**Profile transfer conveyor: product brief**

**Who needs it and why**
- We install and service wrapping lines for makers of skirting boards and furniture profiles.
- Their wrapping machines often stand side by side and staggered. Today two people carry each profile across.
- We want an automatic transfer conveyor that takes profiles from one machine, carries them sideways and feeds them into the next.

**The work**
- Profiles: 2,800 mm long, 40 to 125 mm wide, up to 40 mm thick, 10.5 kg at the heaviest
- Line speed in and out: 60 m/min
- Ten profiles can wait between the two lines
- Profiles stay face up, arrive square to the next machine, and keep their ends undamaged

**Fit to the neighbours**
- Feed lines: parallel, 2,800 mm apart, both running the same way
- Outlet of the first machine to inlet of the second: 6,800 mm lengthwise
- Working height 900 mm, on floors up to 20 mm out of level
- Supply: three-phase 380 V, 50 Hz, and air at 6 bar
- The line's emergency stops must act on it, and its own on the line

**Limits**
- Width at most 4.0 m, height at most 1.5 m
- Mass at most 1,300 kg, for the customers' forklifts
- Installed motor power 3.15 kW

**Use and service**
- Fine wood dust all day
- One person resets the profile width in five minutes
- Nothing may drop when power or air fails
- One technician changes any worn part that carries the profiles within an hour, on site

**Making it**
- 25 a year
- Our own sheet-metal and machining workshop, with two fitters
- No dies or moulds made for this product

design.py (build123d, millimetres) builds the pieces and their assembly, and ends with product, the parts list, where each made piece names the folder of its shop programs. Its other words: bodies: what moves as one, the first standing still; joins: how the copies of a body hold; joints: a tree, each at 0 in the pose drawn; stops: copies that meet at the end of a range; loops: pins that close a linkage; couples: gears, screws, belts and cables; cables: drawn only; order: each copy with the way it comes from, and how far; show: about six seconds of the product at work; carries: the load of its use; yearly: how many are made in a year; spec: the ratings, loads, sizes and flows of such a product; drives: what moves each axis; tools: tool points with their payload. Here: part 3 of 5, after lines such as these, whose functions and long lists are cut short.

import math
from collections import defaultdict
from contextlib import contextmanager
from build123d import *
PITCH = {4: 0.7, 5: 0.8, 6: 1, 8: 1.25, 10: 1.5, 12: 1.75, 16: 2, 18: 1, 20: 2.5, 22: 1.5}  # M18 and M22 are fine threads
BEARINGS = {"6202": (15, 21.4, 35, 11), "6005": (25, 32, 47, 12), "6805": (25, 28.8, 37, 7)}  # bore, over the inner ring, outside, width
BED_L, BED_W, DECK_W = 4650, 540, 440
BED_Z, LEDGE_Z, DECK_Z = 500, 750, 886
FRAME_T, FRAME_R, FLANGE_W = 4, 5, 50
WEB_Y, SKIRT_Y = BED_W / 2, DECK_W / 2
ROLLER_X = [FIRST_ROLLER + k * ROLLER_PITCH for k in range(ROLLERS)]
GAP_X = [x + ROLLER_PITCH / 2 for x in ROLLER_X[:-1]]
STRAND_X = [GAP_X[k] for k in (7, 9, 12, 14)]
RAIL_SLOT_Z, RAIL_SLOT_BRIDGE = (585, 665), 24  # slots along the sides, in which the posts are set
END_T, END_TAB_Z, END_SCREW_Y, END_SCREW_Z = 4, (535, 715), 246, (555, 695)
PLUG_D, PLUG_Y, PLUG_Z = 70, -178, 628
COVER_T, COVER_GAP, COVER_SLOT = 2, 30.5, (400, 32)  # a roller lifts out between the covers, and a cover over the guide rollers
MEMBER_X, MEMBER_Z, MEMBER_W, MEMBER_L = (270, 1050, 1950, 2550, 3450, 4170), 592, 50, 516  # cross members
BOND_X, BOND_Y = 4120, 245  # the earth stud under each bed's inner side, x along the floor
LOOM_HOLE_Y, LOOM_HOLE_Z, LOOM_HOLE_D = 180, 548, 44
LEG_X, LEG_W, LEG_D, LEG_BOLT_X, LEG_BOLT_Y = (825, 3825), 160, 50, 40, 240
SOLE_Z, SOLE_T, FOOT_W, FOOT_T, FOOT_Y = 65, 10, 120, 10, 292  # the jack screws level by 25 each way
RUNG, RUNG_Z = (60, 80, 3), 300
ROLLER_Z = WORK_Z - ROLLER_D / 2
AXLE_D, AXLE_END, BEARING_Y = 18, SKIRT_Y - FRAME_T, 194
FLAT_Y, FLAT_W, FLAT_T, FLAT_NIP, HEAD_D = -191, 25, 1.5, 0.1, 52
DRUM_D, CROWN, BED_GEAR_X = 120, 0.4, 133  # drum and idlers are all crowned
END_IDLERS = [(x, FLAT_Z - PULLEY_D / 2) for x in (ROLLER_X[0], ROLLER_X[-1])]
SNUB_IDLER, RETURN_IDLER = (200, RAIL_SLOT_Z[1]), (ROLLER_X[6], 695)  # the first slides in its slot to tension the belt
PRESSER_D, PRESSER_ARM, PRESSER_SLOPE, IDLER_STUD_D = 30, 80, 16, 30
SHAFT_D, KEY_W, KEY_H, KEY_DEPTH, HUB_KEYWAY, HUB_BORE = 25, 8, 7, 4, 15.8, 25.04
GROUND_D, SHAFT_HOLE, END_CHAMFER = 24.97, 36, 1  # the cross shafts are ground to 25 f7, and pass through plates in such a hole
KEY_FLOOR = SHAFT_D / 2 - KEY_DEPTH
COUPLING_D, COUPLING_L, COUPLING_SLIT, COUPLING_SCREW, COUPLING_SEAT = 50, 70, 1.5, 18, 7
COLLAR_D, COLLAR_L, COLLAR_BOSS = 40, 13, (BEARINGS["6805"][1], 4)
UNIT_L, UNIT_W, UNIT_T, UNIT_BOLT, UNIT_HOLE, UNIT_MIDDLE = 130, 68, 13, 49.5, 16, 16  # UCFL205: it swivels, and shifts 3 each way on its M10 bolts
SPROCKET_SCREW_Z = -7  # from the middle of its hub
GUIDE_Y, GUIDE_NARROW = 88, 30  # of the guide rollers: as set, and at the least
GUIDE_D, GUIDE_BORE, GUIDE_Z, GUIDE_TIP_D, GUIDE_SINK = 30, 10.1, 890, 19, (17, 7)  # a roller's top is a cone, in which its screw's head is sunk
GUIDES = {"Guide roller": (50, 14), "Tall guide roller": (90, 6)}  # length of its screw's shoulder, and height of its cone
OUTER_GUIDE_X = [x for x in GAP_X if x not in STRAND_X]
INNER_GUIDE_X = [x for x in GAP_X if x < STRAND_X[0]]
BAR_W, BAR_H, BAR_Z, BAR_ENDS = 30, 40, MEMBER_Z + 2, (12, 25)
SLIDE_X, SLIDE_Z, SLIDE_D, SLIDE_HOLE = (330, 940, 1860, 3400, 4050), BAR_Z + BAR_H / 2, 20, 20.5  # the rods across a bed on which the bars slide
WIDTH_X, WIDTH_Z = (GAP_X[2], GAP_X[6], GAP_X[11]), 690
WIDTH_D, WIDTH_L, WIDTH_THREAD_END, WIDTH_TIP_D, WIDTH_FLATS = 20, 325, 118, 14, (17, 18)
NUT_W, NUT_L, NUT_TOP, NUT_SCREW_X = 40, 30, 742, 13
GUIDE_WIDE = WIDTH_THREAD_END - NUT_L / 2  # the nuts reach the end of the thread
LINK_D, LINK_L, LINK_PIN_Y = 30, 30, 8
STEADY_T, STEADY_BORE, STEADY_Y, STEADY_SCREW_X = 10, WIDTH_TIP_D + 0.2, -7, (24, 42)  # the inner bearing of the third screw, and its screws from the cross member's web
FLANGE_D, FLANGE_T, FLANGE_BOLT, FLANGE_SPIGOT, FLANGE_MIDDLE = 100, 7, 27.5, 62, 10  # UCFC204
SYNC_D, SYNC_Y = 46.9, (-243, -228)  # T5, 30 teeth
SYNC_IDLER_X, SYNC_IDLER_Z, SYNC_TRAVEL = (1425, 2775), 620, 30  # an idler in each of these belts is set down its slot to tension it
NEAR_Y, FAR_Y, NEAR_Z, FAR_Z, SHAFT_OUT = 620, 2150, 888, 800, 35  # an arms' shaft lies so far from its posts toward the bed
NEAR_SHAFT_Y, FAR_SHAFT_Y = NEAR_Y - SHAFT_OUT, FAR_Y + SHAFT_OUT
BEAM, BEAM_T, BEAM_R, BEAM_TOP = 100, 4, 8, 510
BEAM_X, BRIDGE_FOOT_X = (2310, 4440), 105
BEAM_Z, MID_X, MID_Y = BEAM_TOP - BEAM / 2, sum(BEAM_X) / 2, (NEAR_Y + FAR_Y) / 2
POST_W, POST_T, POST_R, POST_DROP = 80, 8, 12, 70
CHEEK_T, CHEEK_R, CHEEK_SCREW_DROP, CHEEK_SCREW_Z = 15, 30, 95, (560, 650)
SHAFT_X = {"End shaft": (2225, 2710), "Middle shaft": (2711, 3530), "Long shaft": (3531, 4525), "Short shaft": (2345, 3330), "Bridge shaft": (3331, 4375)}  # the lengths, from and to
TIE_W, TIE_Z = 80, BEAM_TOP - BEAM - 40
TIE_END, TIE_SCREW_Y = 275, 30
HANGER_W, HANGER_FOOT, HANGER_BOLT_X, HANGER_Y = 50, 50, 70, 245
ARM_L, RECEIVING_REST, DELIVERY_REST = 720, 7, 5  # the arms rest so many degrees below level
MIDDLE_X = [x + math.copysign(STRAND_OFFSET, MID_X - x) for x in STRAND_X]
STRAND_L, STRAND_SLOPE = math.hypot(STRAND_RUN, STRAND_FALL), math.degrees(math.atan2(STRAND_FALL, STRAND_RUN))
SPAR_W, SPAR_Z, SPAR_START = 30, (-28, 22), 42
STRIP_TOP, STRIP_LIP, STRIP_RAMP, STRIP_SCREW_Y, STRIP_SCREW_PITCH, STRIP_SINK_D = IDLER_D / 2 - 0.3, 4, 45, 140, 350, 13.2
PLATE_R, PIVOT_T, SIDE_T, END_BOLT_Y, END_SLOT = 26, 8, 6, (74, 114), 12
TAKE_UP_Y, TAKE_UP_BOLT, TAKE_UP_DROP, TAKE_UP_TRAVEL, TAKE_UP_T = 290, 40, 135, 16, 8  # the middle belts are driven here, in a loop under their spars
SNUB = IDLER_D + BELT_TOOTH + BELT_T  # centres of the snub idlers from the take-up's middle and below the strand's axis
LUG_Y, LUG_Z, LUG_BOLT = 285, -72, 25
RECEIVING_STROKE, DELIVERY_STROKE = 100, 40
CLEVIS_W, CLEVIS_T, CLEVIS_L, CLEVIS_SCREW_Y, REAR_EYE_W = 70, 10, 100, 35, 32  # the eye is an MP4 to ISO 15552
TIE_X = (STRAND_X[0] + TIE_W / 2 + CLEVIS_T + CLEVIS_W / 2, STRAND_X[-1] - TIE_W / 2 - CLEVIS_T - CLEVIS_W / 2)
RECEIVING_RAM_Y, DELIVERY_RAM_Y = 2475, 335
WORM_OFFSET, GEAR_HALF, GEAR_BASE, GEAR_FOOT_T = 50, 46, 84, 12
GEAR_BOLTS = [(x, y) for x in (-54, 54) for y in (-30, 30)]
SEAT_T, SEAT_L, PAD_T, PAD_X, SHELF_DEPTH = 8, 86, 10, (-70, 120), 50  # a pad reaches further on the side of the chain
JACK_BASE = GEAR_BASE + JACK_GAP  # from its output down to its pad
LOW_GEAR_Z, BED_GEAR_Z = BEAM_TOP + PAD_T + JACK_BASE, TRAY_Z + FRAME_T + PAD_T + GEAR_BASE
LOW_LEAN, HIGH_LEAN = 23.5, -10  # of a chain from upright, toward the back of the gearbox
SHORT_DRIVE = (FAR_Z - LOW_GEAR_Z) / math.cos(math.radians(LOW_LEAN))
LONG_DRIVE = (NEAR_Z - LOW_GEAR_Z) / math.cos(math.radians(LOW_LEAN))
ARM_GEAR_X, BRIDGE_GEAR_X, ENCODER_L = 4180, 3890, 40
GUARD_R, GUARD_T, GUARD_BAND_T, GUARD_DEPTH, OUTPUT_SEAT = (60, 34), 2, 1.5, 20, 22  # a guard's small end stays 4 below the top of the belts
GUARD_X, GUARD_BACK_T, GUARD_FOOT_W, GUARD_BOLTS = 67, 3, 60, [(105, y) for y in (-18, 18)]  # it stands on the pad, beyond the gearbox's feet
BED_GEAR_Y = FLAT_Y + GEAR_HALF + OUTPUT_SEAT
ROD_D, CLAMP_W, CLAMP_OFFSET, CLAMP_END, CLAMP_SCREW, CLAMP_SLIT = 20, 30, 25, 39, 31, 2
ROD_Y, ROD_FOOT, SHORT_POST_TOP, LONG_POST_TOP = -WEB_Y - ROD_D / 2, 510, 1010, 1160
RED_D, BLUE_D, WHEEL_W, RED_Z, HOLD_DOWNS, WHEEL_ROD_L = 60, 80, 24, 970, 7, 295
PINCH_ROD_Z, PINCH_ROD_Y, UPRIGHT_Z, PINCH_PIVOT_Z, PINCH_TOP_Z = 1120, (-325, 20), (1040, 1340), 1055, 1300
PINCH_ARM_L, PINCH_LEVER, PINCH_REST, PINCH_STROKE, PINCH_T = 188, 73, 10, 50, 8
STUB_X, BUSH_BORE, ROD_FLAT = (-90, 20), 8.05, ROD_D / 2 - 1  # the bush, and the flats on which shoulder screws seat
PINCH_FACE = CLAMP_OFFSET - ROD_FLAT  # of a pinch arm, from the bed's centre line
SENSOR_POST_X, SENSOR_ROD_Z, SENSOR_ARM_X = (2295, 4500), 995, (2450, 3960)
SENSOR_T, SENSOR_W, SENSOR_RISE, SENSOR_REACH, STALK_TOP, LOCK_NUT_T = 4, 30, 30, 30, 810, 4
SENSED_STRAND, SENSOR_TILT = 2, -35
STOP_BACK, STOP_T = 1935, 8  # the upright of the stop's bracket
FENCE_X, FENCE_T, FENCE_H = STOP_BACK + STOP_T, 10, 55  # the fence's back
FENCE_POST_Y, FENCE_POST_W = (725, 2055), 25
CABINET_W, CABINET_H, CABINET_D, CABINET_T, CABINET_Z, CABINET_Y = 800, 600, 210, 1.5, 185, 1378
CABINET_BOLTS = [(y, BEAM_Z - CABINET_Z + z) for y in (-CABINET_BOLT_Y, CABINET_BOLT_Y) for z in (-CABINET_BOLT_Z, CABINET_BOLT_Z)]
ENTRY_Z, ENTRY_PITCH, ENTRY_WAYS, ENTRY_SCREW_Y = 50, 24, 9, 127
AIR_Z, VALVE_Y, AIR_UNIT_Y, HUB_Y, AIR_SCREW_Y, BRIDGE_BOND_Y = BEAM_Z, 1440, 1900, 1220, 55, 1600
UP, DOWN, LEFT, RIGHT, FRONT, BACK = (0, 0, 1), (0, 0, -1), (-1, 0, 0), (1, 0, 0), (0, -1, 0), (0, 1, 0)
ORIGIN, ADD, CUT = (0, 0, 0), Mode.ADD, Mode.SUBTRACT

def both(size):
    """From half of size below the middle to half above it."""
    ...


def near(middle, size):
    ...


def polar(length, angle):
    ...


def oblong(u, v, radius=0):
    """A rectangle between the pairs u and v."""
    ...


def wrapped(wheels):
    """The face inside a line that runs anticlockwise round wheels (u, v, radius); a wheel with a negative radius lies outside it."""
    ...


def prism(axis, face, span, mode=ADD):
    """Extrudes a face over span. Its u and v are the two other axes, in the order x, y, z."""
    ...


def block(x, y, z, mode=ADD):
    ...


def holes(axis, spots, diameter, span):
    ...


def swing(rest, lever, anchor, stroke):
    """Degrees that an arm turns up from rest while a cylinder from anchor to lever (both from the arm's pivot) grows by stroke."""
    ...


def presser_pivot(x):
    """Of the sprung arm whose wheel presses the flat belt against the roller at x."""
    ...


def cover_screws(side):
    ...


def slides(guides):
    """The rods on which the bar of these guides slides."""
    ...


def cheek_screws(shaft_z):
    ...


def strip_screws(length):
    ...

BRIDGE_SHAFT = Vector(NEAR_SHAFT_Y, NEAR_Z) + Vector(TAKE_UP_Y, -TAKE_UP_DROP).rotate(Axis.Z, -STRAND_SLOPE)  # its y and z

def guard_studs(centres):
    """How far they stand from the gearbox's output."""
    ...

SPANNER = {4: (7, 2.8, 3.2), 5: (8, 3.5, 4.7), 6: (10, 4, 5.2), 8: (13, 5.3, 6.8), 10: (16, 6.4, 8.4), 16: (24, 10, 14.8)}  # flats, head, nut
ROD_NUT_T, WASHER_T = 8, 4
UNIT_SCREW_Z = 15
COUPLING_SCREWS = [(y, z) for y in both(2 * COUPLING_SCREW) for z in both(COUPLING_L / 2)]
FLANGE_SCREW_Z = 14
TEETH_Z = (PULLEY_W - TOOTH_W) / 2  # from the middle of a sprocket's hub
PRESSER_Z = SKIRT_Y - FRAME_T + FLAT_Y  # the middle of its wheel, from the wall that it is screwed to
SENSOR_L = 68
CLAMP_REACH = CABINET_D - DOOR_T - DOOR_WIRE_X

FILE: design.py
def make_cable_clamp():
    """Is stuck to sheet, and holds a loom off its face."""
    with BuildPart() as clamp:
        block(both(25), both(25), (0, 3))
        prism("x", wrapped([(0, 5, 4), (0, CLAMP_REACH, 7)]), both(8))
        holes("x", [(0, CLAMP_REACH)], 7.5, both(8))
    return clamp.part


def make_cable_entry():
    """A plate with a membrane and a strain relief for each cable. They are drawn as plain holes"""
    with BuildPart() as entry:
        prism("x", oblong(both(2 * ENTRY_SCREW_Y + 20), both(44), 6), (-12, 0))
        holes("x", [((k - (ENTRY_WAYS - 1) / 2) * ENTRY_PITCH, 0) for k in range(ENTRY_WAYS)], 12, (-12, 0))
        holes("x", [(y, 0) for y in both(2 * ENTRY_SCREW_Y)], 5, (-12, 0))
    return entry.part


# ---------------------------------------------------------------- where the copies go, and in what order

places, bodies = defaultdict(list), defaultdict(list, frame=[])
joins, joints, stops, loops, couples, drives, order = [], [], [], [], [], [], []


def facing(at, way, top=None):
    """The place whose z points along way, and whose x points to top."""
    return Location(Plane(at, z_dir=way, x_dir=top or (RIGHT if abs(way[2]) > 0.9 else UP)))


def against(way):
    return tuple(-v for v in way)


def beside(at, way, distance):
    return tuple(a + v * distance for a, v in zip(at, way))


def join(kind, first, *others):
    joins.extend([first, other, kind] for other in others)


class Site:
    """A frame of reference in which copies are placed, the body that they move with, and the steps that put them in."""

    def __init__(self, at=Location(), body="frame", steps=order):
        self.at, self.body, self.steps = at, body, steps

    def on(self, at=Location(), body=None):
        return Site(self.at * at, body or self.body, self.steps)

    def within(self, other):
        """This site, whose steps are counted with those of another."""
        return Site(self.at, self.body, other.steps)

    def point(self, at):
        return [round(v, 3) for v in (self.at * Pos(*at)).position]

    def way(self, way):
        return [round(v, 6) + 0 for v in (self.at * Pos(*way)).position - self.at.position]

    def copy(self, piece, at=Location(), body=None):
        places[piece].append(self.at * at)
        bodies[body or self.body].append(name := f"{piece}-{len(places[piece])}")
        return name

    def step(self, names, way=None, travel=None, **words):
        """way: where the copies come from, or a list of moves from their place outward."""
        if isinstance(way, list) and len(way) == 1:
            way, travel = tuple(Vector(way[0]).normalized()), round(Vector(way[0]).length, 1)
        if isinstance(way, list):
            words["path"] = [self.way(move) for move in way]
        elif way:
            words.update({"from": self.way(way), "travel": travel})
        self.steps.append({"put": names, **words})
        return names

    def put(self, piece, at=Location(), way=None, travel=None, **words):
        return self.step([self.copy(piece, at)], way, travel, **words)[0]

    def row(self, piece, ats, way, travel=None):
        return self.step([self.copy(piece, at) for at in ats], way, travel)

    def screws(self, piece, spots, way, *onward):
        """Screws whose heads bear on spots and look along way; in tapped holes they get threadlocker. onward: the further moves that lead them into the open."""
        travel = int(piece.rpartition("x")[2]) + (18 if "Shoulder" in piece else 2)
        return self.row(piece, [facing(spot, way) for spot in spots], [beside(ORIGIN, way, travel), *onward])

    def bolts(self, piece, spots, way, grip, heads=(), nuts=()):
        """Screws with their self-locking nuts, and the onward moves of each."""
        self.screws(piece, spots, way, *heads)
        size, _, length = piece.rpartition(" ")[2].partition("x")
        self.row(f"Nyloc nut {size}", [facing(beside(spot, way, -grip), against(way)) for spot in spots], [beside(ORIGIN, way, grip - int(length) - 2), *nuts])

    def set_screws(self, size, length, tips, way, travel=20, *onward):
        return self.row(f"Set screw M{size}x{length}", [facing(beside(tip, way, length), way) for tip in tips], [beside(ORIGIN, way, travel), *onward])

    def rivet_nuts(self, size, wall_copy, spots, way):
        join("crimp", wall_copy, *self.row(f"Rivet nut M{size}", [facing(spot, way) for spot in spots], way, 20))

    def bearing(self, number, at, inner, outer, way, travel):
        """Both rings of a ball bearing, each on its own body."""
        return self.step([self.copy(f"Inner ring {number}", at, inner), self.copy(f"Outer ring {number}", at, outer)], way, travel)

    @contextmanager
    def aside(self, name, way, travel=None):
        """What is put in within this block is built apart, and then comes in as one."""
        group = Site(self.at, self.body, [])
        yield group
        name = f"{name} {1 + sum(step.get('group', '').startswith(name) for step in self.steps)}"
        self.steps.append({"group": name, "steps": group.steps})
        self.step([f"@{name}"], way, travel)

    def joint(self, name, at, axis, kind="hinge", **words):
        """A new body that moves on this one."""
        joints.append({"name": name, "type": kind, "on": self.body, "moves": name, "at": self.point(at), "axis": self.way(axis), **words})
        return self.on(body=name)


def site_of(piece, k=1):
    return Site(places[piece][k - 1], next(body for body, names in bodies.items() if f"{piece}-{k}" in names))


def belt_drive(follower, driver, wheels, belt_copy, **words):
    couples.append({"follows": follower, "drive": driver, "between": wheels, "belt": belt_copy, **words})


def fit_foot(site):
    """A jack screw, locked in the foot plate, passes through the sole's tongue between two nuts."""
    site.put("Stud M16x120", Pos(0, 0, 121), DOWN, 65)
    site.put("Nut M16", Pos(0, 0, SOLE_Z + SOLE_T), UP, 50)
    site.put("Nut M16", Pos(0, 0, SOLE_Z - SPANNER[16][2]), DOWN, SOLE_Z + 2)
    site.put("Nut M16", Pos(0, 0, FOOT_T), DOWN, 28)
    site.put("Foot plate", Location(), DOWN, 15)


def fit_wheel(site, piece, name):
    """A wheel on one bearing, about z. The axle's screw clamps the inner ring between two spacers. Gives the wheel's copy."""
    width = BEARINGS["6202"][3]
    disc = site.joint(name, (0, 0, 0), UP).put(piece)
    join("press", disc, site.bearing("6202", Pos(0, 0, -width / 2), site.body, name, UP, 25)[1])
    site.put("Axle spacer", Location(), UP, 20)
    site.put("Axle spacer", Rot(180, 0, 0), DOWN, 20)
    return disc


def fit_sensor(site, piece, face, thickness, *onward):
    """An M18 sensor that looks along z, between two nuts on a plate whose front is z = 0. onward: the way from behind the plate into the open."""
    site.put(piece, Pos(0, 0, face), [(0, 0, -face - thickness - 5), *onward])
    site.put("Lock nut M18", Pos(0, 0, -thickness - LOCK_NUT_T), [(0, 0, face - SENSOR_L), *onward])
    site.put("Lock nut M18", Location(), UP, face + 2)


def place_gearmotor(site, piece, name, out, way=None, travel=None):
    """A gearmotor whose output points along out. Gives its two copies, and the site of the wheel on its output."""
    output = site.joint(name, ORIGIN, out).on(facing(ORIGIN, out))
    return site.step([site.copy(piece), output.copy(f"{piece} output")], way, travel), output.on(Pos(0, 0, GEAR_HALF + OUTPUT_SEAT))


def key_on(site, piece, screw_length, screw_z, *screw_way):
    """A wheel on a gearmotor's output, with a set screw on the key."""
    name = site.put(piece, Location(), UP, 40)
    site.set_screws(6, screw_length, [(KEY_FLOOR + KEY_H, 0, screw_z)], RIGHT, *screw_way)
    return name


def bond_x(bed):
    """Of a bed's earth stud, in the bed's own frame."""
    return abs(BOND_X - bed.point(ORIGIN)[0])


def build_bed_frame(bed):
    """Gives the copy of its outer side."""
    for x in LEG_X:
        with bed.on(Pos(x, 0, 0)).aside("leg frame", UP, 600) as stand:
            rung = stand.put("Rung", Pos(0, 0, RUNG_Z))
            sides = [stand.on(Rot(0, 0, turn)) for turn in (0, 180)]
            for side in sides:
                leg = side.put("Bed leg", Pos(0, -WEB_Y, 0), FRONT, 60)
                join("weld", leg, rung, side.put("Bed sole", Pos(0, -FOOT_Y, SOLE_Z), DOWN, 20))  # MIG fillets
            for side in sides:
                fit_foot(side.on(Pos(0, -FOOT_Y, 0)))
    with bed.aside("bed frame", UP, 500) as frame:
        outer = frame.put("Outer frame")
        members = frame.row("Cross member", [Pos(x, 0, 0) for x in MEMBER_X], BACK, 100)
        join("weld", outer, *members)
        inner = frame.put("Inner frame", Location(), BACK, 100)
        join("weld", inner, *members)
        join("weld", frame.put("Earth stud", facing((bond_x(bed), BOND_Y, BED_Z), DOWN), DOWN, 20), inner)
        tray = frame.put("Motor tray", Location(), DOWN, 40)
        join("weld", tray, outer, members[0], frame.put("Bed gear pad", Pos(BED_GEAR_X, BED_GEAR_Y, BED_GEAR_Z - GEAR_BASE), UP, 450))
    for member, x in zip(members, MEMBER_X):
        join("snap", member, bed.put("Loom grommet", facing((x, LOOM_HOLE_Y, LOOM_HOLE_Z), RIGHT), [(-20, 0, 0), (0, -100, 0), (0, 0, 400)]))
    for side, wall in ((-1, outer), (1, inner)):
        for x, way in ((END_T, LEFT), (BED_L - END_T, RIGHT)):
            bed.rivet_nuts(8, wall, [(x, side * END_SCREW_Y, z) for z in END_SCREW_Z], way)
        spots, inward = [(x + a, side * LEG_BOLT_Y, BED_Z - FRAME_T) for x in LEG_X for a in both(2 * LEG_BOLT_X)], [(0, -side * 80, 0)]
        bed.bolts("Bolt M10x25", spots, DOWN, 2 * FRAME_T, inward, inward)
    return outer


def build_bed_drive(bed, name):
    """The gearmotor is slid in from the open end with its drum on. Gives the copies of the drum and the flat belt."""
    gear = bed.on(Pos(BED_GEAR_X, BED_GEAR_Y, BED_GEAR_Z))
    with gear.aside("bed gearmotor", [(0, 0, 16), (-300, 0, 0)]) as bench:
        parts, seat = place_gearmotor(bench, "Bed gearmotor", f"{name} drive", FRONT)
        drum = key_on(seat, "Drum", 20, 0, 50)
    gear.screws("Cap screw M8x20", [(x, y, GEAR_FOOT_T - GEAR_BASE) for x, y in GEAR_BOLTS], UP)
    drives.append({"joint": f"{name} drive", "by": parts, "rated": 46, "peak": 69, "speed": 840})
    wheels = {}
    for word, (x, z) in zip(("head", "tail", "snub", "return"), (*END_IDLERS, SNUB_IDLER, RETURN_IDLER)):
        hub, on_skirt = bed.on(facing((x, FLAT_Y, z), BACK)), z > LEDGE_Z
        wall = FRAME_T - FLAT_Y - (SKIRT_Y if on_skirt else WEB_Y)
        hub.put("Idler spacer" if on_skirt else "Idler stud", Pos(0, 0, wall), UP, 170)
        if not on_skirt:
            hub.screws("Flange bolt M8x16", [(0, 0, wall - FRAME_T)], DOWN)
        with hub.aside("idler", [(0, 0, 30), (300, 0, 0)]) as axle:
            wheels[f"{name} {word} idler"] = fit_wheel(axle, "Crowned idler", f"{name} {word} idler"), not on_skirt
        if on_skirt:
            hub.bolts("Button screw M8x55", [(0, 0, wall - FRAME_T)], DOWN, SPAR_W / 2 + FRAME_T - wall, nuts=[(0, 0, 30)])
        else:
            hub.screws("Cap screw M8x45", [(0, 0, SPAR_W / 2)], UP, (0, 0, 60))
    for k, x in enumerate(ROLLER_X[1:-1], 2):
        (u, z), (reach, rise) = presser_pivot(x), polar(1, PRESSER_SLOPE)
        arm, turning = bed.on(facing((u, FRAME_T - SKIRT_Y, z), BACK, (-reach, 0, rise))), f"{name} presser {k}"
        arm.joint(turning, (PRESSER_ARM, 0, PRESSER_Z), UP)
        wheels[turning] = arm.step([arm.copy("Presser arm"), arm.copy("Presser wheel", Pos(PRESSER_ARM, 0, 0), turning)], UP, 60)[1], False
    bed.screws("Button screw M6x16", [(u, -SKIRT_Y, z) for u, z in map(presser_pivot, ROLLER_X[1:-1])], FRONT)
    loop = bed.put("Flat belt", Pos(0, FLAT_Y, 0) * Rot(0, 0, -90), in_place="wound")
    for joint, (wheel_copy, outside) in wheels.items():
        belt_drive(joint, f"{name} drive", [wheel_copy, drum], loop, crossed=outside)
    return drum, loop


def build_guide_bars(bed, name):
    """Two bars slide on rods across the bed. Gives the site of each row of guides, and the copies of its nuts."""
    rows, nuts = {}, {}
    for side, word, guides in ((-1, "outer", OUTER_GUIDE_X), (1, "inner", INNER_GUIDE_X)):
        row = rows[side] = bed.on(Pos(0, side * GUIDE_Y, 0)).joint(f"{name} {word} guides", (SLIDE_X[0], 0, SLIDE_Z), (0, -side, 0), "slide")
        with row.aside("guide bar", UP, 400) as bench:
            bar = bench.put(f"{word.title()} guide bar", Pos(0, 0, BAR_Z))
            join("press", bar, *bench.row("Slide bush", [facing((x, 0, SLIDE_Z), BACK) for x in slides(guides)], BACK, 50))
            xs = [x for x in guides if x in WIDTH_X]
            nuts[side] = bench.row("Nut block" if side < 0 else "Left nut block", [Pos(x, 0, WIDTH_Z) for x in xs], UP, 20)
            bench.screws("Cap screw M6x55", [(x + a, 0, BAR_Z) for x in xs for a in both(2 * NUT_SCREW_X)], DOWN)
    bed.row("Slide rod", [facing((x, 0, SLIDE_Z), BACK) for x in SLIDE_X], FRONT, BED_W + 10)
    bed.screws("Button screw M8x16", [(x, WEB_Y, SLIDE_Z) for x in SLIDE_X], BACK)
    bed.put("Steady", Pos(MEMBER_X[4], STEADY_Y, MEMBER_Z), UP, 300)
    bed.screws("Cap screw M5x16", [(MEMBER_X[4] + x, STEADY_Y, MEMBER_Z - FRAME_T) for x in STEADY_SCREW_X], DOWN, (70, 0, 0))
    return rows, nuts


def lay_width_belts(bed, name, screws):
    """Each endless belt is laid round two pulleys before the screws pass through them, and is tensioned by its idler."""
    out = [(0, 80, 0), (0, 0, 300)]
    for n, piece in enumerate(("Short width belt", "Long width belt")):
        pulleys = [screw.put("Width pulley", facing((0, SYNC_Y[n], 0), (FRONT, BACK)[n], LEFT), [(0, 0, -20), (0, 100, 0), (0, 0, 300)]) for screw in screws[n:n + 2]]
        hub, turning = bed.on(Pos(SYNC_IDLER_X[n], 0, SYNC_IDLER_Z)), f"{name} width idler {n + 1}"
        hub.put("Tension spacer", facing((0, FRAME_T - WEB_Y, 0), BACK), out)
        with hub.aside("width idler", out) as axle:
            idler = fit_wheel(axle.on(facing((0, sum(SYNC_Y) / 2, 0), BACK)), "Idler", turning)
        hub.bolts("Cap screw M8x60", [(0, -WEB_Y, 0)], FRONT, WEB_Y + sum(SYNC_Y) / 2 + SPAR_W / 2, nuts=[(0, 40, 0)])
        loop = bed.put(piece, Pos(WIDTH_X[n], SYNC_Y[n], WIDTH_Z) * Rot(0, 0, -90), in_place="wound")
        belt_drive(screws[n + 1].body, screws[n].body, pulleys[::-1], loop)
        belt_drive(turning, screws[n].body, [idler, pulleys[0]], loop)


def build_guides(bed, name):
    """Two rows of guide rollers, drawn toward the centre line by right- and left-hand screws that belts keep in step."""
    inward, outward = GUIDE_Y - GUIDE_NARROW, GUIDE_WIDE - GUIDE_Y
    turns = 360 / PITCH[WIDTH_D]
    rows, nuts = build_guide_bars(bed, name)
    axes = [bed.on(Pos(x, 0, WIDTH_Z)) for x in WIDTH_X]
    screws = [fixed.joint(f"{name} width {k + 1}", (0, 0, 0), FRONT, **({} if k else {"range": [-outward * turns, inward * turns]})) for k, fixed in enumerate(axes)]
    ends = [(-1, 1), (-1, 1), (-1,)]  # the third screw ends in the steady
    for fixed, screw, sides in zip(axes, screws, ends):
        for side in sides:
            out = (0, side, 0)
            screw.step([fixed.copy("Flange unit", facing((0, side * WEB_Y, 0), out)), screw.copy("Flange insert", facing((0, side * (WEB_Y + FLANGE_MIDDLE), 0), out, DOWN))], out, 70)
            spots = [(a, side * (WEB_Y + FLANGE_T), b) for a in both(2 * FLANGE_BOLT) for b in both(2 * FLANGE_BOLT)]
            fixed.bolts("Flange bolt M8x25", spots, out, FLANGE_T + FRAME_T, nuts=[(0, -side * 80, 0)])
    lay_width_belts(bed, name, screws)
    for k, (screw, sides) in enumerate(zip(screws, ends)):
        halves = []
        link = screw.put("Screw link", facing((0, 0, 0), BACK), UP, 300) if k < 2 else None
        for side in sides:
            out = (0, side, 0)
            halves.append(screw.put("Width screw" if side < 0 else "Left width screw", facing((0, 0, 0), out), out, WIDTH_L))
            screw.set_screws(6, 6, [(0, side * (WEB_Y + FLANGE_MIDDLE + FLANGE_SCREW_Z), WIDTH_D / 2)], UP)
        screw.set_screws(5, 8, [beside((WIDTH_D / 2, SYNC_Y[n], 0), (FRONT, BACK)[n], 11.5) for n in (k - 1, k) if 0 <= n < 2], RIGHT)
        if link:
            pins = screw.row("Dowel pin", [Pos(0, y, -LINK_D / 2) for y in both(2 * LINK_PIN_Y)], UP, 40)
            for pin, half in zip(pins, halves):
                join("press", pin, link, half)
        for side, half in zip(sides, halves):
            couples.append({"follows": rows[side].body, "drive": screw.body, "ratio": 1 / turns, "between": [nuts[side][k], half], **({"left": True} if side > 0 else {})})
        if not k:
            stops.append({"joint": screw.body, "at": inward * turns, "between": [nuts[-1][0], link]})
    for side, guides in ((-1, OUTER_GUIDE_X), (1, INNER_GUIDE_X)):
        rows[side].row("Guide stem", [Pos(x, 0, BAR_Z + BAR_H) for x in guides if x not in WIDTH_X], UP, 300)
        rows[side].row("Short guide stem", [Pos(x, 0, NUT_TOP) for x in guides if x in WIDTH_X], UP, 200)
    return rows

def build_rollers(bed, name, drum, loop):
    """Each bearing is pressed into its plug by its outer ring. The axle, which stands still, is a slip fit in the inner rings."""
    for k, x in enumerate(ROLLER_X):
        fixed = bed.on(facing((x, 0, ROLLER_Z), BACK))
        turning = f"{name} roller {k + 1}"
        fixed.joint(turning, (0, 0, 0), UP)
        with fixed.aside("roller", RIGHT, 100) as still:
            tube = still.on(body=turning).put("Roller tube")
            for turn, piece in ((0, "Roller cap"), (180, "Drive head")):
                with still.on(Rot(turn, 0, 0)).aside("plug", UP, 80) as end:
                    plug = end.on(body=turning).put(piece)
                    join("press", plug, end.bearing("6202", Pos(0, 0, BEARING_Y), still.body, turning, DOWN, 70)[1], tube)
                if not turn:
                    still.put("Roller axle", Location(), DOWN, 2 * AXLE_END)
        belt_drive(turning, f"{name} drive", [plug, drum], loop, crossed=True)
    for side in (-1, 1):
        bed.screws("Button screw M8x16", [(x, side * SKIRT_Y, ROLLER_Z) for x in ROLLER_X], (0, side, 0))


def close_bed(bed, rows, far_plate, tall):
    bed.row("Slot cover", [Pos(x, 0, 0) for x in OUTER_GUIDE_X], UP, 40)
    bed.row("Narrow cover", [Pos(x, 0, 0) * Rot(0, 0, turn) for x in STRAND_X for turn in (0, 180)], UP, 40)
    bed.row("End cover", [Location(), Pos(BED_L, 0, 0) * Rot(0, 0, 180)], UP, 160)
    for side in (-1, 1):
        bed.screws("Button screw M4x6", [(x, side * (SKIRT_Y + COVER_T), z) for x, z in cover_screws(side)], (0, side, 0))
    for piece, x, way in (("End plate", 0, LEFT), (far_plate, BED_L - END_T, RIGHT)):
        plate, plain = bed.put(piece, Pos(x, 0, 0), way, 30), piece == "End plate"
        face = x if way == LEFT else x + (END_T if plain else STOP_T)
        bed.screws("Button screw M8x20" if plain else "Button screw M8x25", [(face, y, z) for y in both(2 * END_SCREW_Y) for z in END_SCREW_Z], way)
        if plain:
            join("snap", plate, bed.put("Sight plug", facing((face, PLUG_Y, PLUG_Z), way), way, 20))
    for side, guides in ((-1, OUTER_GUIDE_X), (1, INNER_GUIDE_X)):
        for piece, (shoulder, _) in GUIDES.items():
            if xs := [x for x in guides if (side < 0 and x in tall) == piece.startswith("Tall")]:
                rows[side].row(piece, [Pos(x, 0, GUIDE_Z + 0.2) for x in xs], UP, 20)
                rows[side].screws(f"Shoulder screw 10x{shoulder}", [(x, 0, GUIDE_Z + shoulder) for x in xs], UP)


def build_bed(bed, name, posts, leads, far_plate, stalks, tall=()):
    """Gives the posts' copies by their x.

    posts: for each kind of post, where it stands. leads: the x at which leads and hoses leave the bed.
    stalks: the cross members that carry a photocell. tall: the outer guides that stop a profile on the raised arms.
    """
    outer = build_bed_frame(bed)
    join("snap", outer, *bed.row("Slot grommet", [facing((x, -WEB_Y, RAIL_SLOT_Z[0]), BACK, RIGHT) for x in leads], FRONT, 12))
    stood = {}
    for piece, xs in posts.items():
        stood.update(zip(xs, bed.row(piece, [Pos(x, ROD_Y, 0) for x in xs], FRONT, 30)))
    bed.screws("Flange bolt M8x12", [(x, FRAME_T - WEB_Y, z) for x in stood for z in RAIL_SLOT_Z], BACK, (0, 100, 0))
    for x in stalks:
        stalk = bed.on(Pos(x, 0, 0))
        stalk.put("Sensor stalk", Location(), [(-10, 0, 0), (0, 0, 400)])
        stalk.screws("Cap screw M4x8", [(-SENSOR_T, 0, z) for z in near(LOOM_HOLE_Z, 30)], LEFT)
        fit_sensor(stalk.on(Pos(GAP_X[0] - MEMBER_X[0], 0, STALK_TOP)), "Photocell", 25, SENSOR_T)
    rows = build_guides(bed, name)
    build_rollers(bed, name, *build_bed_drive(bed, name))
    close_bed(bed, rows, far_plate, tall)
    return stood


def fit_clamp(site, rod_copy, way, travel):
    """A cross clamp whose bore along z, through the origin, is slid on a rod; its other bore lies along y, on +x."""
    clamp = site.put("Cross clamp", Pos(CLAMP_OFFSET / 2, 0, 0), way, travel)
    site.screws("Cap screw M6x25", [(CLAMP_OFFSET / 2 - CLAMP_SCREW, CLAMP_W / 2, 0)], BACK)
    join("clamp", clamp, rod_copy)
    return clamp


def clamp_rod(site, clamp, piece, at, way, travel):
    """Pushes a rod through a cross clamp's second bore, and grips it."""
    name = site.put(piece, at, way, travel)
    site.screws("Cap screw M6x25", [(CLAMP_OFFSET / 2 + CLAMP_SCREW, 0, CLAMP_W / 2)], UP)
    join("clamp", clamp, name)
    return name


def build_hold_down(bed, post_copy, x, name):
    site = bed.on(Pos(x, ROD_Y, RED_Z) * Rot(0, 0, 180))
    clamp = fit_clamp(site, post_copy, UP, 70)
    clamp_rod(site, clamp, "Wheel rod", facing((CLAMP_OFFSET, ROD_Y + SPAR_W / 2, 0), BACK), BACK, WHEEL_ROD_L)
    hub = bed.on(facing((x - CLAMP_OFFSET, 0, RED_Z), BACK))
    with hub.aside("wheel", RIGHT, 60) as axle:
        fit_wheel(axle, "Red wheel", name)
    hub.screws("Cap screw M8x45", [(0, 0, SPAR_W / 2)], UP)


PINCH_SWING = -swing(PINCH_REST, (PINCH_LEVER, 0), (PINCH_LEVER, PINCH_TOP_Z - PINCH_PIVOT_Z), PINCH_STROKE)


def pinch_length():
    reach, rise = polar(PINCH_LEVER, PINCH_REST)
    return math.hypot(PINCH_LEVER - reach, PINCH_TOP_Z - PINCH_PIVOT_Z - rise)


def fit_cylinder(site, name, pieces, pin, eye, axis, arm, way, travel):
    """A cylinder between a fixed pin and an eye on an arm. Gives its two copies, and the site of the eye on its piston."""
    along = tuple((Vector(eye) - Vector(pin)).normalized())
    barrel = site.joint(f"{name} barrel", pin, axis)
    piston = barrel.joint(f"{name} piston", pin, along, "slide")
    loops.append({"between": [piston.body, arm.body], "at": site.point(eye), "axis": site.way(axis)})
    return site.step([s.copy(piece, facing(pin, along, axis)) for s, piece in zip((barrel, piston), pieces)], way, travel), piston.on(facing(eye, along, axis))


def build_pinch_wheel(bed, post_copy, x, name):
    """A cylinder swings a soft wheel down on the profile, so that the rollers grip it."""
    site = bed.on(Pos(x, ROD_Y, PINCH_ROD_Z) * Rot(0, 0, 180))
    cross = clamp_rod(site, fit_clamp(site, post_copy, UP, 70), "Pinch rod", facing((CLAMP_OFFSET, ROD_Y, 0), FRONT), BACK, 360)
    head = bed.on(Pos(x - 2 * CLAMP_OFFSET, 0, 0))
    site = head.on(facing((CLAMP_OFFSET, 0, PINCH_ROD_Z), BACK, LEFT))
    upright = clamp_rod(site, fit_clamp(site, cross, UP, 50), "Upright", site.at.inverse() * head.at, FRONT, 120)
    site = head.on(Pos(0, 0, PINCH_TOP_Z) * Rot(0, 0, 90))
    clamp_rod(site, fit_clamp(site, upright, UP, 70), "Stub rod", facing((CLAMP_OFFSET, 0, 0), FRONT), BACK, 60)
    arm = head.joint(name, (0, 0, PINCH_PIVOT_Z), FRONT, range=[0, PINCH_SWING])
    reach, rise = polar(1, PINCH_REST)
    with arm.on(facing((0, 0, PINCH_PIVOT_Z), BACK, (-reach, 0, rise))).aside("pinch arm", UP, 40) as group:
        join("press", group.put("Pinch arm", Pos(0, 0, PINCH_FACE)), group.put("Pinch bush", Pos(0, 0, ROD_FLAT), DOWN, 20))
    head.screws("Shoulder screw 8x16", [(0, ROD_FLAT + 16, PINCH_PIVOT_Z)], BACK)
    hub = (-reach * PINCH_ARM_L, PINCH_FACE - SPAR_W / 2, PINCH_PIVOT_Z + rise * PINCH_ARM_L)
    with arm.on(facing(hub, FRONT)).aside("wheel", UP, 40) as axle:
        fit_wheel(axle, "Blue wheel", f"{name} wheel")
    arm.screws("Button screw M8x40", [beside(hub, FRONT, SPAR_W / 2)], FRONT)
    pin, eye = (-PINCH_LEVER, PINCH_FACE - 8, PINCH_TOP_Z), (-reach * PINCH_LEVER, PINCH_FACE - 8, PINCH_PIVOT_Z + rise * PINCH_LEVER)
    cylinder, _ = fit_cylinder(head, name, ("Pinch cylinder", "Pinch piston"), pin, eye, BACK, arm, FRONT, 40)
    head.screws("Shoulder screw 8x16", [beside(pin, FRONT, 8)], FRONT)
    arm.screws("Shoulder screw 8x16", [beside(eye, FRONT, 8)], FRONT)
    drives.append({"joint": name, "by": cylinder, "rated": 18, "peak": 21, "speed": 120})


def build_sensor_rod(bed, posts):
    sites = [bed.on(Pos(x, ROD_Y, SENSOR_ROD_Z) * Rot(0, 0, 90)) for x in SENSOR_POST_X]
    clamps = [fit_clamp(site, posts[x], UP, 200) for site, x in zip(sites, SENSOR_POST_X)]
    y = ROD_Y + CLAMP_OFFSET
    arms = [bed.on(facing((x, y, SENSOR_ROD_Z), RIGHT, UP)) for x in SENSOR_ARM_X]
    riders = [site.put("Cross clamp", Pos(CLAMP_OFFSET / 2, 0, 0), RIGHT, 80) for site in arms]
    bar = bed.put("Sensor rod", facing((0, y, SENSOR_ROD_Z), RIGHT), RIGHT, 2300)
    for site, clamp in zip(sites, clamps):
        site.screws("Cap screw M6x25", [(CLAMP_OFFSET / 2 + CLAMP_SCREW, 0, CLAMP_W / 2)], UP)
    join("clamp", bar, *clamps, *riders)
    for site, clamp, x in zip(arms, riders, SENSOR_ARM_X):
        site.screws("Cap screw M6x25", [(CLAMP_OFFSET / 2 - CLAMP_SCREW, CLAMP_W / 2, 0)], BACK)
        clamp_rod(site, clamp, "Wheel rod", facing((CLAMP_OFFSET, y + SENSOR_REACH, 0), BACK), BACK, WHEEL_ROD_L)
        end = bed.on(Pos(x, -SENSOR_REACH, SENSOR_ROD_Z + CLAMP_OFFSET) * Rot(0, 0, 90))
        end.put("Sensor bracket", Location(), RIGHT, 20)
        end.screws("Cap screw M8x16", [(SENSOR_T, 0, 0)], RIGHT)
        fit_sensor(end.on(facing((SENSOR_REACH, 0, SENSOR_RISE - SENSOR_T), DOWN)), "Photocell", 25, SENSOR_T)


def gear_place(x, shaft_y, shaft_z, centres, lean, turn):
    """Of a gearbox whose chain leans up to a shaft; its motor points to +y, or to -y if it is turned half round."""
    rise, back = polar(centres, lean)
    return Pos(x, shaft_y, shaft_z) * Rot(0, 0, turn) * Pos(0, back, -rise)


SHAFTS = {"delivery belts": (NEAR_SHAFT_Y, NEAR_Z), "bridge belts": (BRIDGE_SHAFT.X, BRIDGE_SHAFT.Y), "receiving belts": (FAR_SHAFT_Y, FAR_Z)}  # y and z
GEARS = {  # gearmotor, its place, the side of its chain, distance to the shaft, lean, chain, back of its guard
    "delivery belts": ("Arm gearmotor", gear_place(ARM_GEAR_X, *SHAFTS["delivery belts"], LONG_DRIVE, LOW_LEAN, 0), 1, LONG_DRIVE, LOW_LEAN, "Long", "Long"),
    "bridge belts": ("Bridge gearmotor", gear_place(BRIDGE_GEAR_X, *SHAFTS["bridge belts"], SHORT_DRIVE, HIGH_LEAN, 0), -1, SHORT_DRIVE, HIGH_LEAN, "Short", "Bridge"),
    "receiving belts": ("Arm gearmotor", gear_place(ARM_GEAR_X, *SHAFTS["receiving belts"], SHORT_DRIVE, LOW_LEAN, 180), -1, SHORT_DRIVE, LOW_LEAN, "Short", "Short")}
ROWS = {"delivery": ("Near", NEAR_Y, NEAR_Z), "receiving": ("Far", FAR_Y, FAR_Z)}
CHEEK_X = POST_W / 2 + CHEEK_T  # a cheek's free face, from its post's middle
CHEEK_SIDES = [LEFT if x < MID_X else RIGHT for x in STRAND_X]  # away from the middle belts
BEAM_UNITS = {"Valve bank": (VALVE_Y, LEFT), "Air unit": (AIR_UNIT_Y, RIGHT), "Sensor hub": (HUB_Y, LEFT)}  # the air unit is worked from outside, beside the cabinet
STRANDS = [Site(Pos(x, NEAR_SHAFT_Y, NEAR_Z) * Rot(-STRAND_SLOPE, 0, 0)) for x in MIDDLE_X]
pulleys = defaultdict(dict)  # for each shaft, the copy under the belt at each x


def build_bridge_frame(floor):
    with floor.aside("bridge frame", UP, 600) as frame:
        front = frame.put("Long beam", Pos(MID_X, NEAR_Y, BEAM_Z))
        cross = [frame.put(piece, Pos(x, MID_Y, BEAM_Z), BACK, 30) for piece, x in zip(("Cross beam", "Cabinet beam"), BEAM_X)]
        beams = (front, frame.put("Long beam", Pos(MID_X, FAR_Y, BEAM_Z), BACK, 30))
        feet, posts = [], []
        for beam, (word, y, z) in zip(beams, ROWS.values()):
            legs = frame.row("Bridge leg", [Pos(x, y, 0) for x in BEAM_X], DOWN, 30)
            posts.append(frame.row(f"{word} post", [facing((x, y, 0), UP, out) for x, out in zip(STRAND_X, CHEEK_SIDES)], UP, 30))
            join("weld", beam, *cross, *legs, *posts[-1])  # MIG fillets
            for leg, x, out in zip(legs, BEAM_X, (-1, 1)):
                feet.append(frame.on(Pos(x + out * BRIDGE_FOOT_X, y, 0) * Rot(0, 0, 90 * out)))
                join("weld", leg, feet[-1].put("Bridge sole", Pos(0, 0, SOLE_Z), DOWN, 20))
        for name, (_, at, side, *_) in GEARS.items():
            if name == "bridge belts":
                seat = frame.put("Gear stool", at * Pos(0, 0, -JACK_BASE), BACK, 30)
            else:
                seat = frame.put("Gear pad", at * Pos(0, 0, -JACK_BASE - PAD_T * (side < 0)) * Rot(0, 90 - 90 * side, 0), UP, 30)
            join("weld", beams[name == "receiving belts"], seat)
        join("weld", cross[1], frame.put("Earth stud", facing((BEAM_X[1] - BEAM / 2, BRIDGE_BOND_Y, BEAM_Z), LEFT), LEFT, 20))
        for word, y in zip(("Near", "Far"), FENCE_POST_Y):
            outrigger = frame.put("Outrigger", Pos(0, y, BEAM_TOP), LEFT, 30)
            join("weld", outrigger, cross[0], frame.put(f"{word} fence post", Pos(FENCE_X - FENCE_POST_W / 2, y, 0), UP, 30))
        for foot in feet:
            fit_foot(foot)
    floor.rivet_nuts(8, cross[1], [(BEAM_X[1] + BEAM / 2, CABINET_Y + y, CABINET_Z + z) for y, z in CABINET_BOLTS], RIGHT)
    for y, out in BEAM_UNITS.values():
        floor.rivet_nuts(6, cross[1], [beside((BEAM_X[1], y + a, AIR_Z), out, BEAM / 2) for a in both(2 * AIR_SCREW_Y)], out)
    for beam, row, (word, y, z) in zip(beams, posts, ROWS.values()):
        floor.rivet_nuts(8, beam, [(x, y + a, BEAM_TOP - BEAM) for x in TIE_X for a in both(2 * TIE_SCREW_Y)], DOWN)
        for x, out in zip(BEAM_X, (LEFT, RIGHT)):
            join("press", beam, floor.put("Beam cap", facing(beside((x, y, BEAM_Z), out, BEAM / 2), out), out, 30))
        for tube, cap in zip(row, floor.row("Post cap", [Pos(x, y, z - POST_DROP) for x in STRAND_X], UP, 30)):
            join("press", tube, cap)


def build_ties(bed, piece, beam_y, ram_y):
    """Two ties hold a bed at its distance from the bridge. The bed's own frame has them at the same x as the floor's."""
    for x, out in zip(TIE_X, (-1, 1)):
        site = bed.on(Pos(x, 0, 0))
        site.put(piece, Pos(0, 0, TIE_Z), DOWN, 100)
        site.screws("Cap screw M8x100", [(0, beam_y + y, TIE_Z - TIE_W / 2) for y in both(2 * TIE_SCREW_Y)], DOWN)
        site.row("Hanger", [Pos(0, -HANGER_Y, 0) * Rot(0, 0, turn) for turn in (0, 180)], FRONT, 70)
        site.bolts("Bolt M10x100", [(TIE_W / 2 + FRAME_T, -HANGER_Y, TIE_Z)], RIGHT, TIE_W + 2 * FRAME_T)
        site.bolts("Bolt M10x25", [(a, -HANGER_Y, BED_Z - FRAME_T) for a in both(2 * HANGER_BOLT_X)], DOWN, 2 * FRAME_T, nuts=[(0, 80, 0)])
        site.put("Clevis", Pos(out * (TIE_W / 2 + CLEVIS_T + CLEVIS_W / 2), ram_y, TIE_Z) * Rot(0, 0, 90 - 90 * out), (out, 0, 0), 20)
        site.screws("Cap screw M8x90", [(-out * TIE_W / 2, ram_y + y, TIE_Z) for y in both(2 * CLEVIS_SCREW_Y)], (-out, 0, 0))


class Length:
    """A length of cross shaft, on which hubs are threaded from one end. Their keys lie on top, in sight."""

    def __init__(self, bench, shaft, piece, way):
        self.bench, self.shaft, self.piece, self.way = bench, shaft, piece, way

    def put(self, way=None, travel=None):
        self.copy = self.bench.step([self.site(SHAFT_X[self.piece][0], RIGHT).copy(self.piece)], way, travel)[0]
        return self

    def site(self, x, way):
        """On the shaft, with z along way and x upward."""
        return self.bench.on(facing((x, *SHAFTS[self.shaft]), way), self.shaft)

    def travel(self, site):
        """From a site until all that stands there is off the shaft's end."""
        return round(abs(SHAFT_X[self.piece][self.way == RIGHT] - site.point(ORIGIN)[0])) + 60

    def thread(self, site, piece, at=Location()):
        return self.bench.step([site.copy(piece, at)], self.way, self.travel(site))[0]

    @contextmanager
    def thread_group(self, site, name):
        with self.bench.aside(name, self.way, self.travel(site)) as group:
            yield site.within(group)

    def keyed(self, site, piece, screw_length, screw_z=0):
        """The key is laid in its seat, the hub is pushed over it, and a set screw bears on the key."""
        site.put("Key 8x7x28", Location(), [(KEY_H, 0, 0), (0, 0, 50)])
        hub = self.thread(site, piece)
        site.set_screws(5, screw_length, [(KEY_FLOOR + KEY_H, 0, screw_z)], RIGHT)
        return hub

    def pulley(self, x):
        pulleys[self.shaft][x] = self.keyed(self.site(x, self.way), "Pulley", 12)

    def collar(self, x, way):
        site = self.site(x + way[0] * (SPAR_W / 2 + BEARINGS["6805"][3]), way).on(Rot(0, 0, 180))
        self.thread(site, "Collar")
        site.set_screws(6, 8, [(-GROUND_D / 2, 0, COLLAR_BOSS[1] + COLLAR_L / 2)], LEFT)

    def bond(self, inner_ring):
        join("glue", self.copy, inner_ring)  # retaining compound, so that it doesn't creep on the shaft

    def plate(self, site, piece, way):
        """The pivot plate on that side of an arm's or a strand's site, with its bearing."""
        with self.thread_group(site.on(Rot(0, 0 if site.way(RIGHT)[0] * way[0] > 0 else 180, 0)), "pivot plate") as side:
            plate = side.put(piece, Pos(SPAR_W / 2, 0, 0))
            inner, outer = side.bearing("6805", facing((SPAR_W / 2, 0, 0), RIGHT), self.shaft, site.body, LEFT, 15)
        join("press", plate, outer)
        self.bond(inner)


def hang_arm(length, arm, x):
    """A keyed pulley between two plates, which it locates."""
    length.plate(arm, "Pivot plate", against(length.way))
    length.pulley(x)
    length.plate(arm, "Pivot plate", length.way)


def hang_strand(length, k):
    """A loose pulley between two plates; a collar on each side closes the row of inner rings."""
    x, head = MIDDLE_X[k], length.shaft == "delivery belts"
    piece, site = ("Pivot plate", STRANDS[k]) if head else ("Tail plate", STRANDS[k].on(Pos(0, STRAND_L, 0) * Rot(0, 0, 180)))
    first, last = against(length.way), length.way
    length.collar(x, first)
    length.plate(site, piece, first)
    length.thread(length.site(x, first), "Ring spacer")
    loose = length.site(x, RIGHT).on(body="frame").joint(f"strand {k + 1} {'head' if head else 'tail'}", ORIGIN, UP)
    with length.thread_group(loose, "loose pulley") as bench:
        pulleys[length.shaft][x] = bench.put("Loose pulley")
        inner, outer = bench.bearing("6005", Pos(0, 0, -BEARINGS["6005"][3] / 2), length.shaft, loose.body, UP, 25)
    join("press", pulleys[length.shaft][x], outer)
    length.bond(inner)
    length.thread(length.site(x, last), "Ring spacer")
    length.plate(site, piece, last)
    length.collar(x, last)


def bolt_unit(site, shaft, bolt):
    """A self-aligning flange unit on the face z = 0. Its bolts are tightened once the shaft has found its line."""
    site.step([site.copy("Shaft unit"), site.copy("Shaft insert", Pos(0, 0, UNIT_MIDDLE) * Rot(0, 0, 180), shaft)], UP, 50)
    site.row("Bearing washer", [Pos(0, y, UNIT_T) for y in both(2 * UNIT_BOLT)], UP, 30)
    site.screws(bolt, [(0, y, UNIT_T + WASHER_T) for y in both(2 * UNIT_BOLT)], UP)


def lock_unit(site, shaft):
    site.on(body=shaft).set_screws(6, 6, [(GROUND_D / 2, 0, UNIT_MIDDLE + UNIT_SCREW_Z)], RIGHT)


def cheek_unit(site, name, k):
    """The site of the flange unit on the cheek of post k."""
    return site.on(facing(beside((STRAND_X[k], *SHAFTS[f"{name} belts"]), CHEEK_SIDES[k], CHEEK_X), CHEEK_SIDES[k]))


def build_cheek(site, name, k, way, travel):
    word, y, _ = ROWS[name]
    with site.aside("cheek", way, travel) as bench:
        bench.put(f"{word} cheek", Pos(STRAND_X[k] + (POST_W / 2 if CHEEK_SIDES[k] == RIGHT else -CHEEK_X), y, 0))
        bolt_unit(cheek_unit(bench, name, k), f"{name} belts", "Bolt M10x35")


def screw_cheek(floor, name, k):
    """On the delivery side one cheek's upper screw also holds the photocell that sees a profile at the bridge's end."""
    (_, y, z), out = ROWS[name], CHEEK_SIDES[k]
    spots, sensed = [beside((STRAND_X[k], y, height), out, CHEEK_X) for _, height in cheek_screws(z)], (name, k) == ("delivery", SENSED_STRAND)
    floor.screws("Cap screw M8x25", spots[:2] if sensed else spots, out, beside(ORIGIN, out, 60), (0, 0, 400))
    if sensed:
        site, onward = floor.on(Pos(spots[2]) * Rot(SENSOR_TILT, 0, 0)), [(50, 0, 0), (0, 0, 300)]
        site.put("Sensor bracket", Location(), onward)
        site.screws("Cap screw M8x30", [(SENSOR_T, 0, 0)], RIGHT, *onward)
        fit_sensor(site.on(Pos(SENSOR_REACH, 0, SENSOR_RISE)), "Photocell", 25, SENSOR_T, *onward)


def fit_coupling(floor, shaft, *lengths):
    """Its halves are clamped round the ends of two lengths, and come off again with the shafts in place."""
    site = floor.on(facing(((SHAFT_X[lengths[0].piece][1] + SHAFT_X[lengths[1].piece][0]) / 2, *SHAFTS[shaft]), RIGHT), shaft)
    for piece, way in (("Coupling base", [(-20, 0, 0), (0, 70, 0), (200, 0, 0)]), ("Coupling cap", [(40, 0, 0)])):
        join("clamp", site.put(piece, Location(), way), *[length.copy for length in lengths])
    site.screws("Cap screw M6x20", [(COUPLING_SEAT, y, z) for y, z in COUPLING_SCREWS], RIGHT)


def guard_site(floor, name):
    """On the back of a chain guard, at the gearbox's output, with x toward the driven shaft."""
    _, at, side, _, lean, *_ = GEARS[name]
    rise, back = polar(1, lean)
    return floor.on(at * facing((side * GUARD_X, 0, 0), (side, 0, 0), (0, -back, rise)))


def stand_gearmotor(floor, name):
    """A worm gearmotor stands between nuts on four studs, which set its chain's slack; the guard stands on the pad. Gives the site and the copy of its sprocket."""
    piece, at, side, centres, _, size, back = GEARS[name]
    gear, out, case = floor.on(at), (side, 0, 0), guard_site(floor, name)
    gear.row("Stud M8x55", [Pos(x, y, 56 - JACK_BASE - PAD_T) for x, y in GEAR_BOLTS], UP, 15)  # with threadlocker
    gear.row("Flange nut M8", [facing((x, y, -GEAR_BASE), DOWN) for x, y in GEAR_BOLTS], UP, 40)
    parts, seat = place_gearmotor(gear, piece, f"{name} output", out, UP, 150)
    for way in (-1, 1):
        gear.row("Flange nut M8", [Pos(x, y, GEAR_FOOT_T - GEAR_BASE) for x, y in GEAR_BOLTS if x * way > 0], [(0, 0, 18), (way * 40, 0, 0), (0, 0, 300)])
    with gear.aside("guard", [(side * 20, 0, 0), (0, 0, 400)]) as bench:
        plate, tray = bench.put(f"{back} guard back", facing((side * GUARD_X, 0, 0), out, (0, side, 0))), case.within(bench)
        join("weld", plate, tray.put(f"{size} guard band", Pos(0, 0, GUARD_BACK_T), UP, 10))  # TIG
        tray.row("Guard stud", [Pos(u, 0, GUARD_BACK_T) for u in guard_studs(centres)], UP, 30)
        tray.screws("Button screw M6x10", [(u, 0, 0) for u in guard_studs(centres)], DOWN)
    gear.screws("Flange bolt M8x12", [(side * x, y, GUARD_BACK_T - JACK_BASE) for x, y in GUARD_BOLTS], UP)
    drives.append({"joint": name, "by": parts, "rated": 38, "peak": 57, "speed": 615})
    return seat, key_on(seat, "Motor sprocket", 10, SPROCKET_SCREW_Z, 45)


def fit_chain(length, seat, big):
    """The shaft's sprocket, the chain, and the guard's face, which swings open about the shaft."""
    _, _, _, centres, lean, size, _ = GEARS[length.shaft]
    case, face = guard_site(length.bench, length.shaft), GUARD_BACK_T + GUARD_DEPTH
    small = length.keyed(length.site(seat.point(ORIGIN)[0], length.way), "Shaft sprocket", 5, SPROCKET_SCREW_Z)
    chain = case.put(f"{size} chain", Location(Plane((0, 0, GEAR_HALF + OUTPUT_SEAT + TEETH_Z - GUARD_X), x_dir=UP, z_dir=BACK)), in_place="wound")
    belt_drive(seat.body, length.shaft, [big, small], chain)
    over_post = {"turn": {"at": case.point((centres, 0, 0)), "axis": Site(GEARS[length.shaft][1]).way(RIGHT), "angle": 90 - lean}} if length.way == RIGHT else {}
    case.put(f"{size} guard face", Pos(0, 0, face), UP, length.travel(case), **over_post)
    case.screws("Button screw M6x10", [(u, 0, face + GUARD_T) for u in guard_studs(centres)], UP)


def build_arm_shaft(floor, name, arms, drive):
    """The long length is pushed through its bearing and its chain guard. The two others are made up on the bench, and lowered onto their posts."""
    shaft = f"{name} belts"
    build_cheek(floor, name, 2, RIGHT, 20)
    screw_cheek(floor, name, 2)
    lengths = [long := Length(floor, shaft, "Long shaft", LEFT).put(RIGHT, 900)]
    hang_arm(long, arms[2], STRAND_X[2])
    hang_strand(long, 2)
    long.way = RIGHT
    fit_chain(long, *drive)
    hang_strand(long, 3)
    hang_arm(long, arms[3], STRAND_X[3])
    build_cheek(floor, name, 3, RIGHT, 80)
    screw_cheek(floor, name, 3)
    for k, piece in ((1, "Middle shaft"), (0, "End shaft")):
        with floor.aside("shaft", UP, 400) as bench:
            lengths.insert(0, length := Length(bench, shaft, piece, RIGHT).put())
            build_cheek(bench, name, k, LEFT, 220)
            hang_arm(length, arms[k], STRAND_X[k])
            hang_strand(length, k)
        screw_cheek(floor, name, k)
        fit_coupling(floor, shaft, *lengths[:2])
    for k in range(len(STRAND_X)):
        lock_unit(cheek_unit(floor, name, k), shaft)


def fit_omega(length, k):
    """A keyed pulley between two take-up plates. The left one carries a bearing of the shaft."""
    site, unit = STRANDS[k].on(Pos(0, TAKE_UP_Y, 0)), facing((-SPAR_W / 2 - TAKE_UP_T, 0, -TAKE_UP_DROP), LEFT)
    for way in (against(length.way), None, length.way):
        if way == LEFT:
            with length.thread_group(site, "take-up plate") as bench:
                bench.put("Take-up plate", Pos(-SPAR_W / 2 - TAKE_UP_T, 0, 0))
                bolt_unit(bench.on(unit), length.shaft, "Bolt M10x30")
            lock_unit(site.on(unit).within(length.bench), length.shaft)
        elif way == RIGHT:
            length.thread(site, "Take-up plate", Pos(SPAR_W / 2, 0, 0))
        else:
            length.pulley(MIDDLE_X[k])


def build_bridge_shaft(floor, drive):
    """It drives the middle belts from below, so that their ends can turn on the arms' shafts."""
    long = Length(floor, "bridge belts", "Bridge shaft", LEFT).put(RIGHT, 600)
    fit_chain(long, *drive)
    fit_omega(long, 2)
    long.way = RIGHT
    fit_omega(long, 3)
    with floor.aside("shaft", UP, 300) as bench:
        short = Length(bench, "bridge belts", "Short shaft", LEFT).put()
        fit_omega(short, 0)
        short.way = RIGHT
        fit_omega(short, 1)
    fit_coupling(floor, "bridge belts", short, long)


def side_plates(site, piece, y, bolts):
    """A plate on each side of a spar, bolted through it."""
    site.put(piece, Pos(SPAR_W / 2, y, 0), RIGHT, 20)
    site.put(piece, Pos(-SPAR_W / 2 - SIDE_T, y, 0), LEFT, 20)
    site.bolts("Cap screw M6x50", [(SPAR_W / 2 + SIDE_T, y + a, 0) for a in bolts], RIGHT, SPAR_W + 2 * SIDE_T)


def fit_idler(site, y, z, name, way, plate, screw):
    """Is slid in along way between two plates of that thickness."""
    with site.aside("idler", way, 90) as axle:
        disc = fit_wheel(axle.on(facing((0, y, z), RIGHT)), "Idler", name)
    site.bolts(screw, [(SPAR_W / 2 + plate, y, z)], RIGHT, SPAR_W + 2 * plate)
    return disc


def fit_spar(site, spar_piece, strip_piece, length):
    site.put(spar_piece)
    site.put(strip_piece, Location(), UP, 20)
    site.screws("Countersunk screw M5x20", [(0, y, STRIP_TOP - 1) for y in strip_screws(length)], UP)


def bolt_spar(site, spots):
    """Between the plates that wait on the shafts."""
    site.bolts("Cap screw M6x55", [(SPAR_W / 2 + PIVOT_T, y, 0) for y in spots], RIGHT, SPAR_W + 2 * PIVOT_T)


def build_arm(site, shaft, x, name):
    """Gives the copy of its belt, which is joined later."""
    with site.aside("arm", UP, 200) as arm:
        fit_spar(arm, "Arm spar", "Arm strip", ARM_L)
        side_plates(arm, "Tip plate", ARM_L, [-y for y in END_BOLT_Y])
        idler = fit_idler(arm, ARM_L, 0, name, DOWN, SIDE_T, "Cap screw M8x55")
        side_plates(arm, "Lift lug", LUG_Y, both(2 * LUG_BOLT))
    bolt_spar(site, END_BOLT_Y)
    belt_drive(name, shaft, [idler, pulleys[shaft][x]], loop := site.copy("Arm belt"))
    return loop


def build_strand(k):
    """Gives the copy of its belt, which is joined later."""
    site, x, colour = STRANDS[k], MIDDLE_X[k], "Black strand" if k == len(STRAND_X) - 1 else "Strand"
    with site.aside("strand", UP, 250) as strand:
        fit_spar(strand, "Strand spar", f"{colour} strip", STRAND_L)
    bolt_spar(site, [*END_BOLT_Y, *near(TAKE_UP_Y, 2 * TAKE_UP_BOLT), *[STRAND_L - y for y in END_BOLT_Y]])
    loop, driven = site.copy(f"{colour} belt"), pulleys["bridge belts"][x]
    for word, way in (("near", FRONT), ("far", BACK)):
        name = f"strand {k + 1} {word} snub"
        belt_drive(name, "bridge belts", [fit_idler(site, TAKE_UP_Y + way[1] * SNUB, -SNUB, name, way, TAKE_UP_T, "Cap screw M8x60"), driven], loop, crossed=True)
    for word, shaft in (("head", "delivery belts"), ("tail", "receiving belts")):
        belt_drive(f"strand {k + 1} {word}", "bridge belts", [pulleys[shaft][x], driven], loop)
    return loop


def ram_length(rest, shaft_z, reach):
    """From a lift cylinder's pin, which lies reach from the arms' shaft, to the lift bar at rest."""
    bar = Vector(LUG_Y, LUG_Z).rotate(Axis.Z, -rest)
    return math.hypot(bar.X - reach, shaft_z + bar.Y - TIE_Z)


LIFTS = {  # turned so far about z, degrees below level at rest, stroke, from the arms' shaft to the cylinders' pins
    "receiving": (0, RECEIVING_REST, RECEIVING_STROKE, RECEIVING_RAM_Y - SHAFTS["receiving belts"][0]),
    "delivery": (180, DELIVERY_REST, DELIVERY_STROKE, SHAFTS["delivery belts"][0] - DELIVERY_RAM_Y)}


def lift_travel(name):
    _, rest, stroke, reach = LIFTS[name]
    return swing(-rest, (LUG_Y, LUG_Z), (reach, TIE_Z - SHAFTS[f"{name} belts"][1]), stroke)


def lift_length(name):
    return ram_length(LIFTS[name][1], SHAFTS[f"{name} belts"][1], LIFTS[name][3])


def build_strands(floor):
    """First the shafts with all that turns on them; then the spars are dropped between their plates."""
    for shaft, (y, z) in SHAFTS.items():
        floor.joint(shaft, (MID_X, y, z), RIGHT)
    chains, lifts, arms = {shaft: stand_gearmotor(floor, shaft) for shaft in GEARS}, {}, {}
    for name, (turn, rest, _, _) in LIFTS.items():
        pivot = floor.on(Pos(MID_X, *SHAFTS[f"{name} belts"]) * Rot(0, 0, turn))
        lifts[name] = pivot.joint(f"{name} lift", ORIGIN, RIGHT, range=[0, lift_travel(name)]).on(Rot(-rest, 0, 0))
        arms[name] = [lifts[name].on(Pos((x - MID_X) * (-1 if turn else 1), 0, 0)) for x in STRAND_X]
        fit_lift_cylinders(name, pivot, lifts[name])
        build_arm_shaft(floor, name, arms[name], chains[f"{name} belts"])
    build_bridge_shaft(floor, chains["bridge belts"])
    belts = [build_strand(k) for k in range(len(STRANDS))]
    for name, lift in lifts.items():
        belts += [build_arm(arm, f"{name} belts", x, f"{name} tip {k + 1}") for k, (arm, x) in enumerate(zip(arms[name], STRAND_X))]
        fit_lift_bar(lift)
    floor.step(belts, in_place="wound")  # each is laid round its pulleys and pinned shut, so that it can be changed with the shafts in place
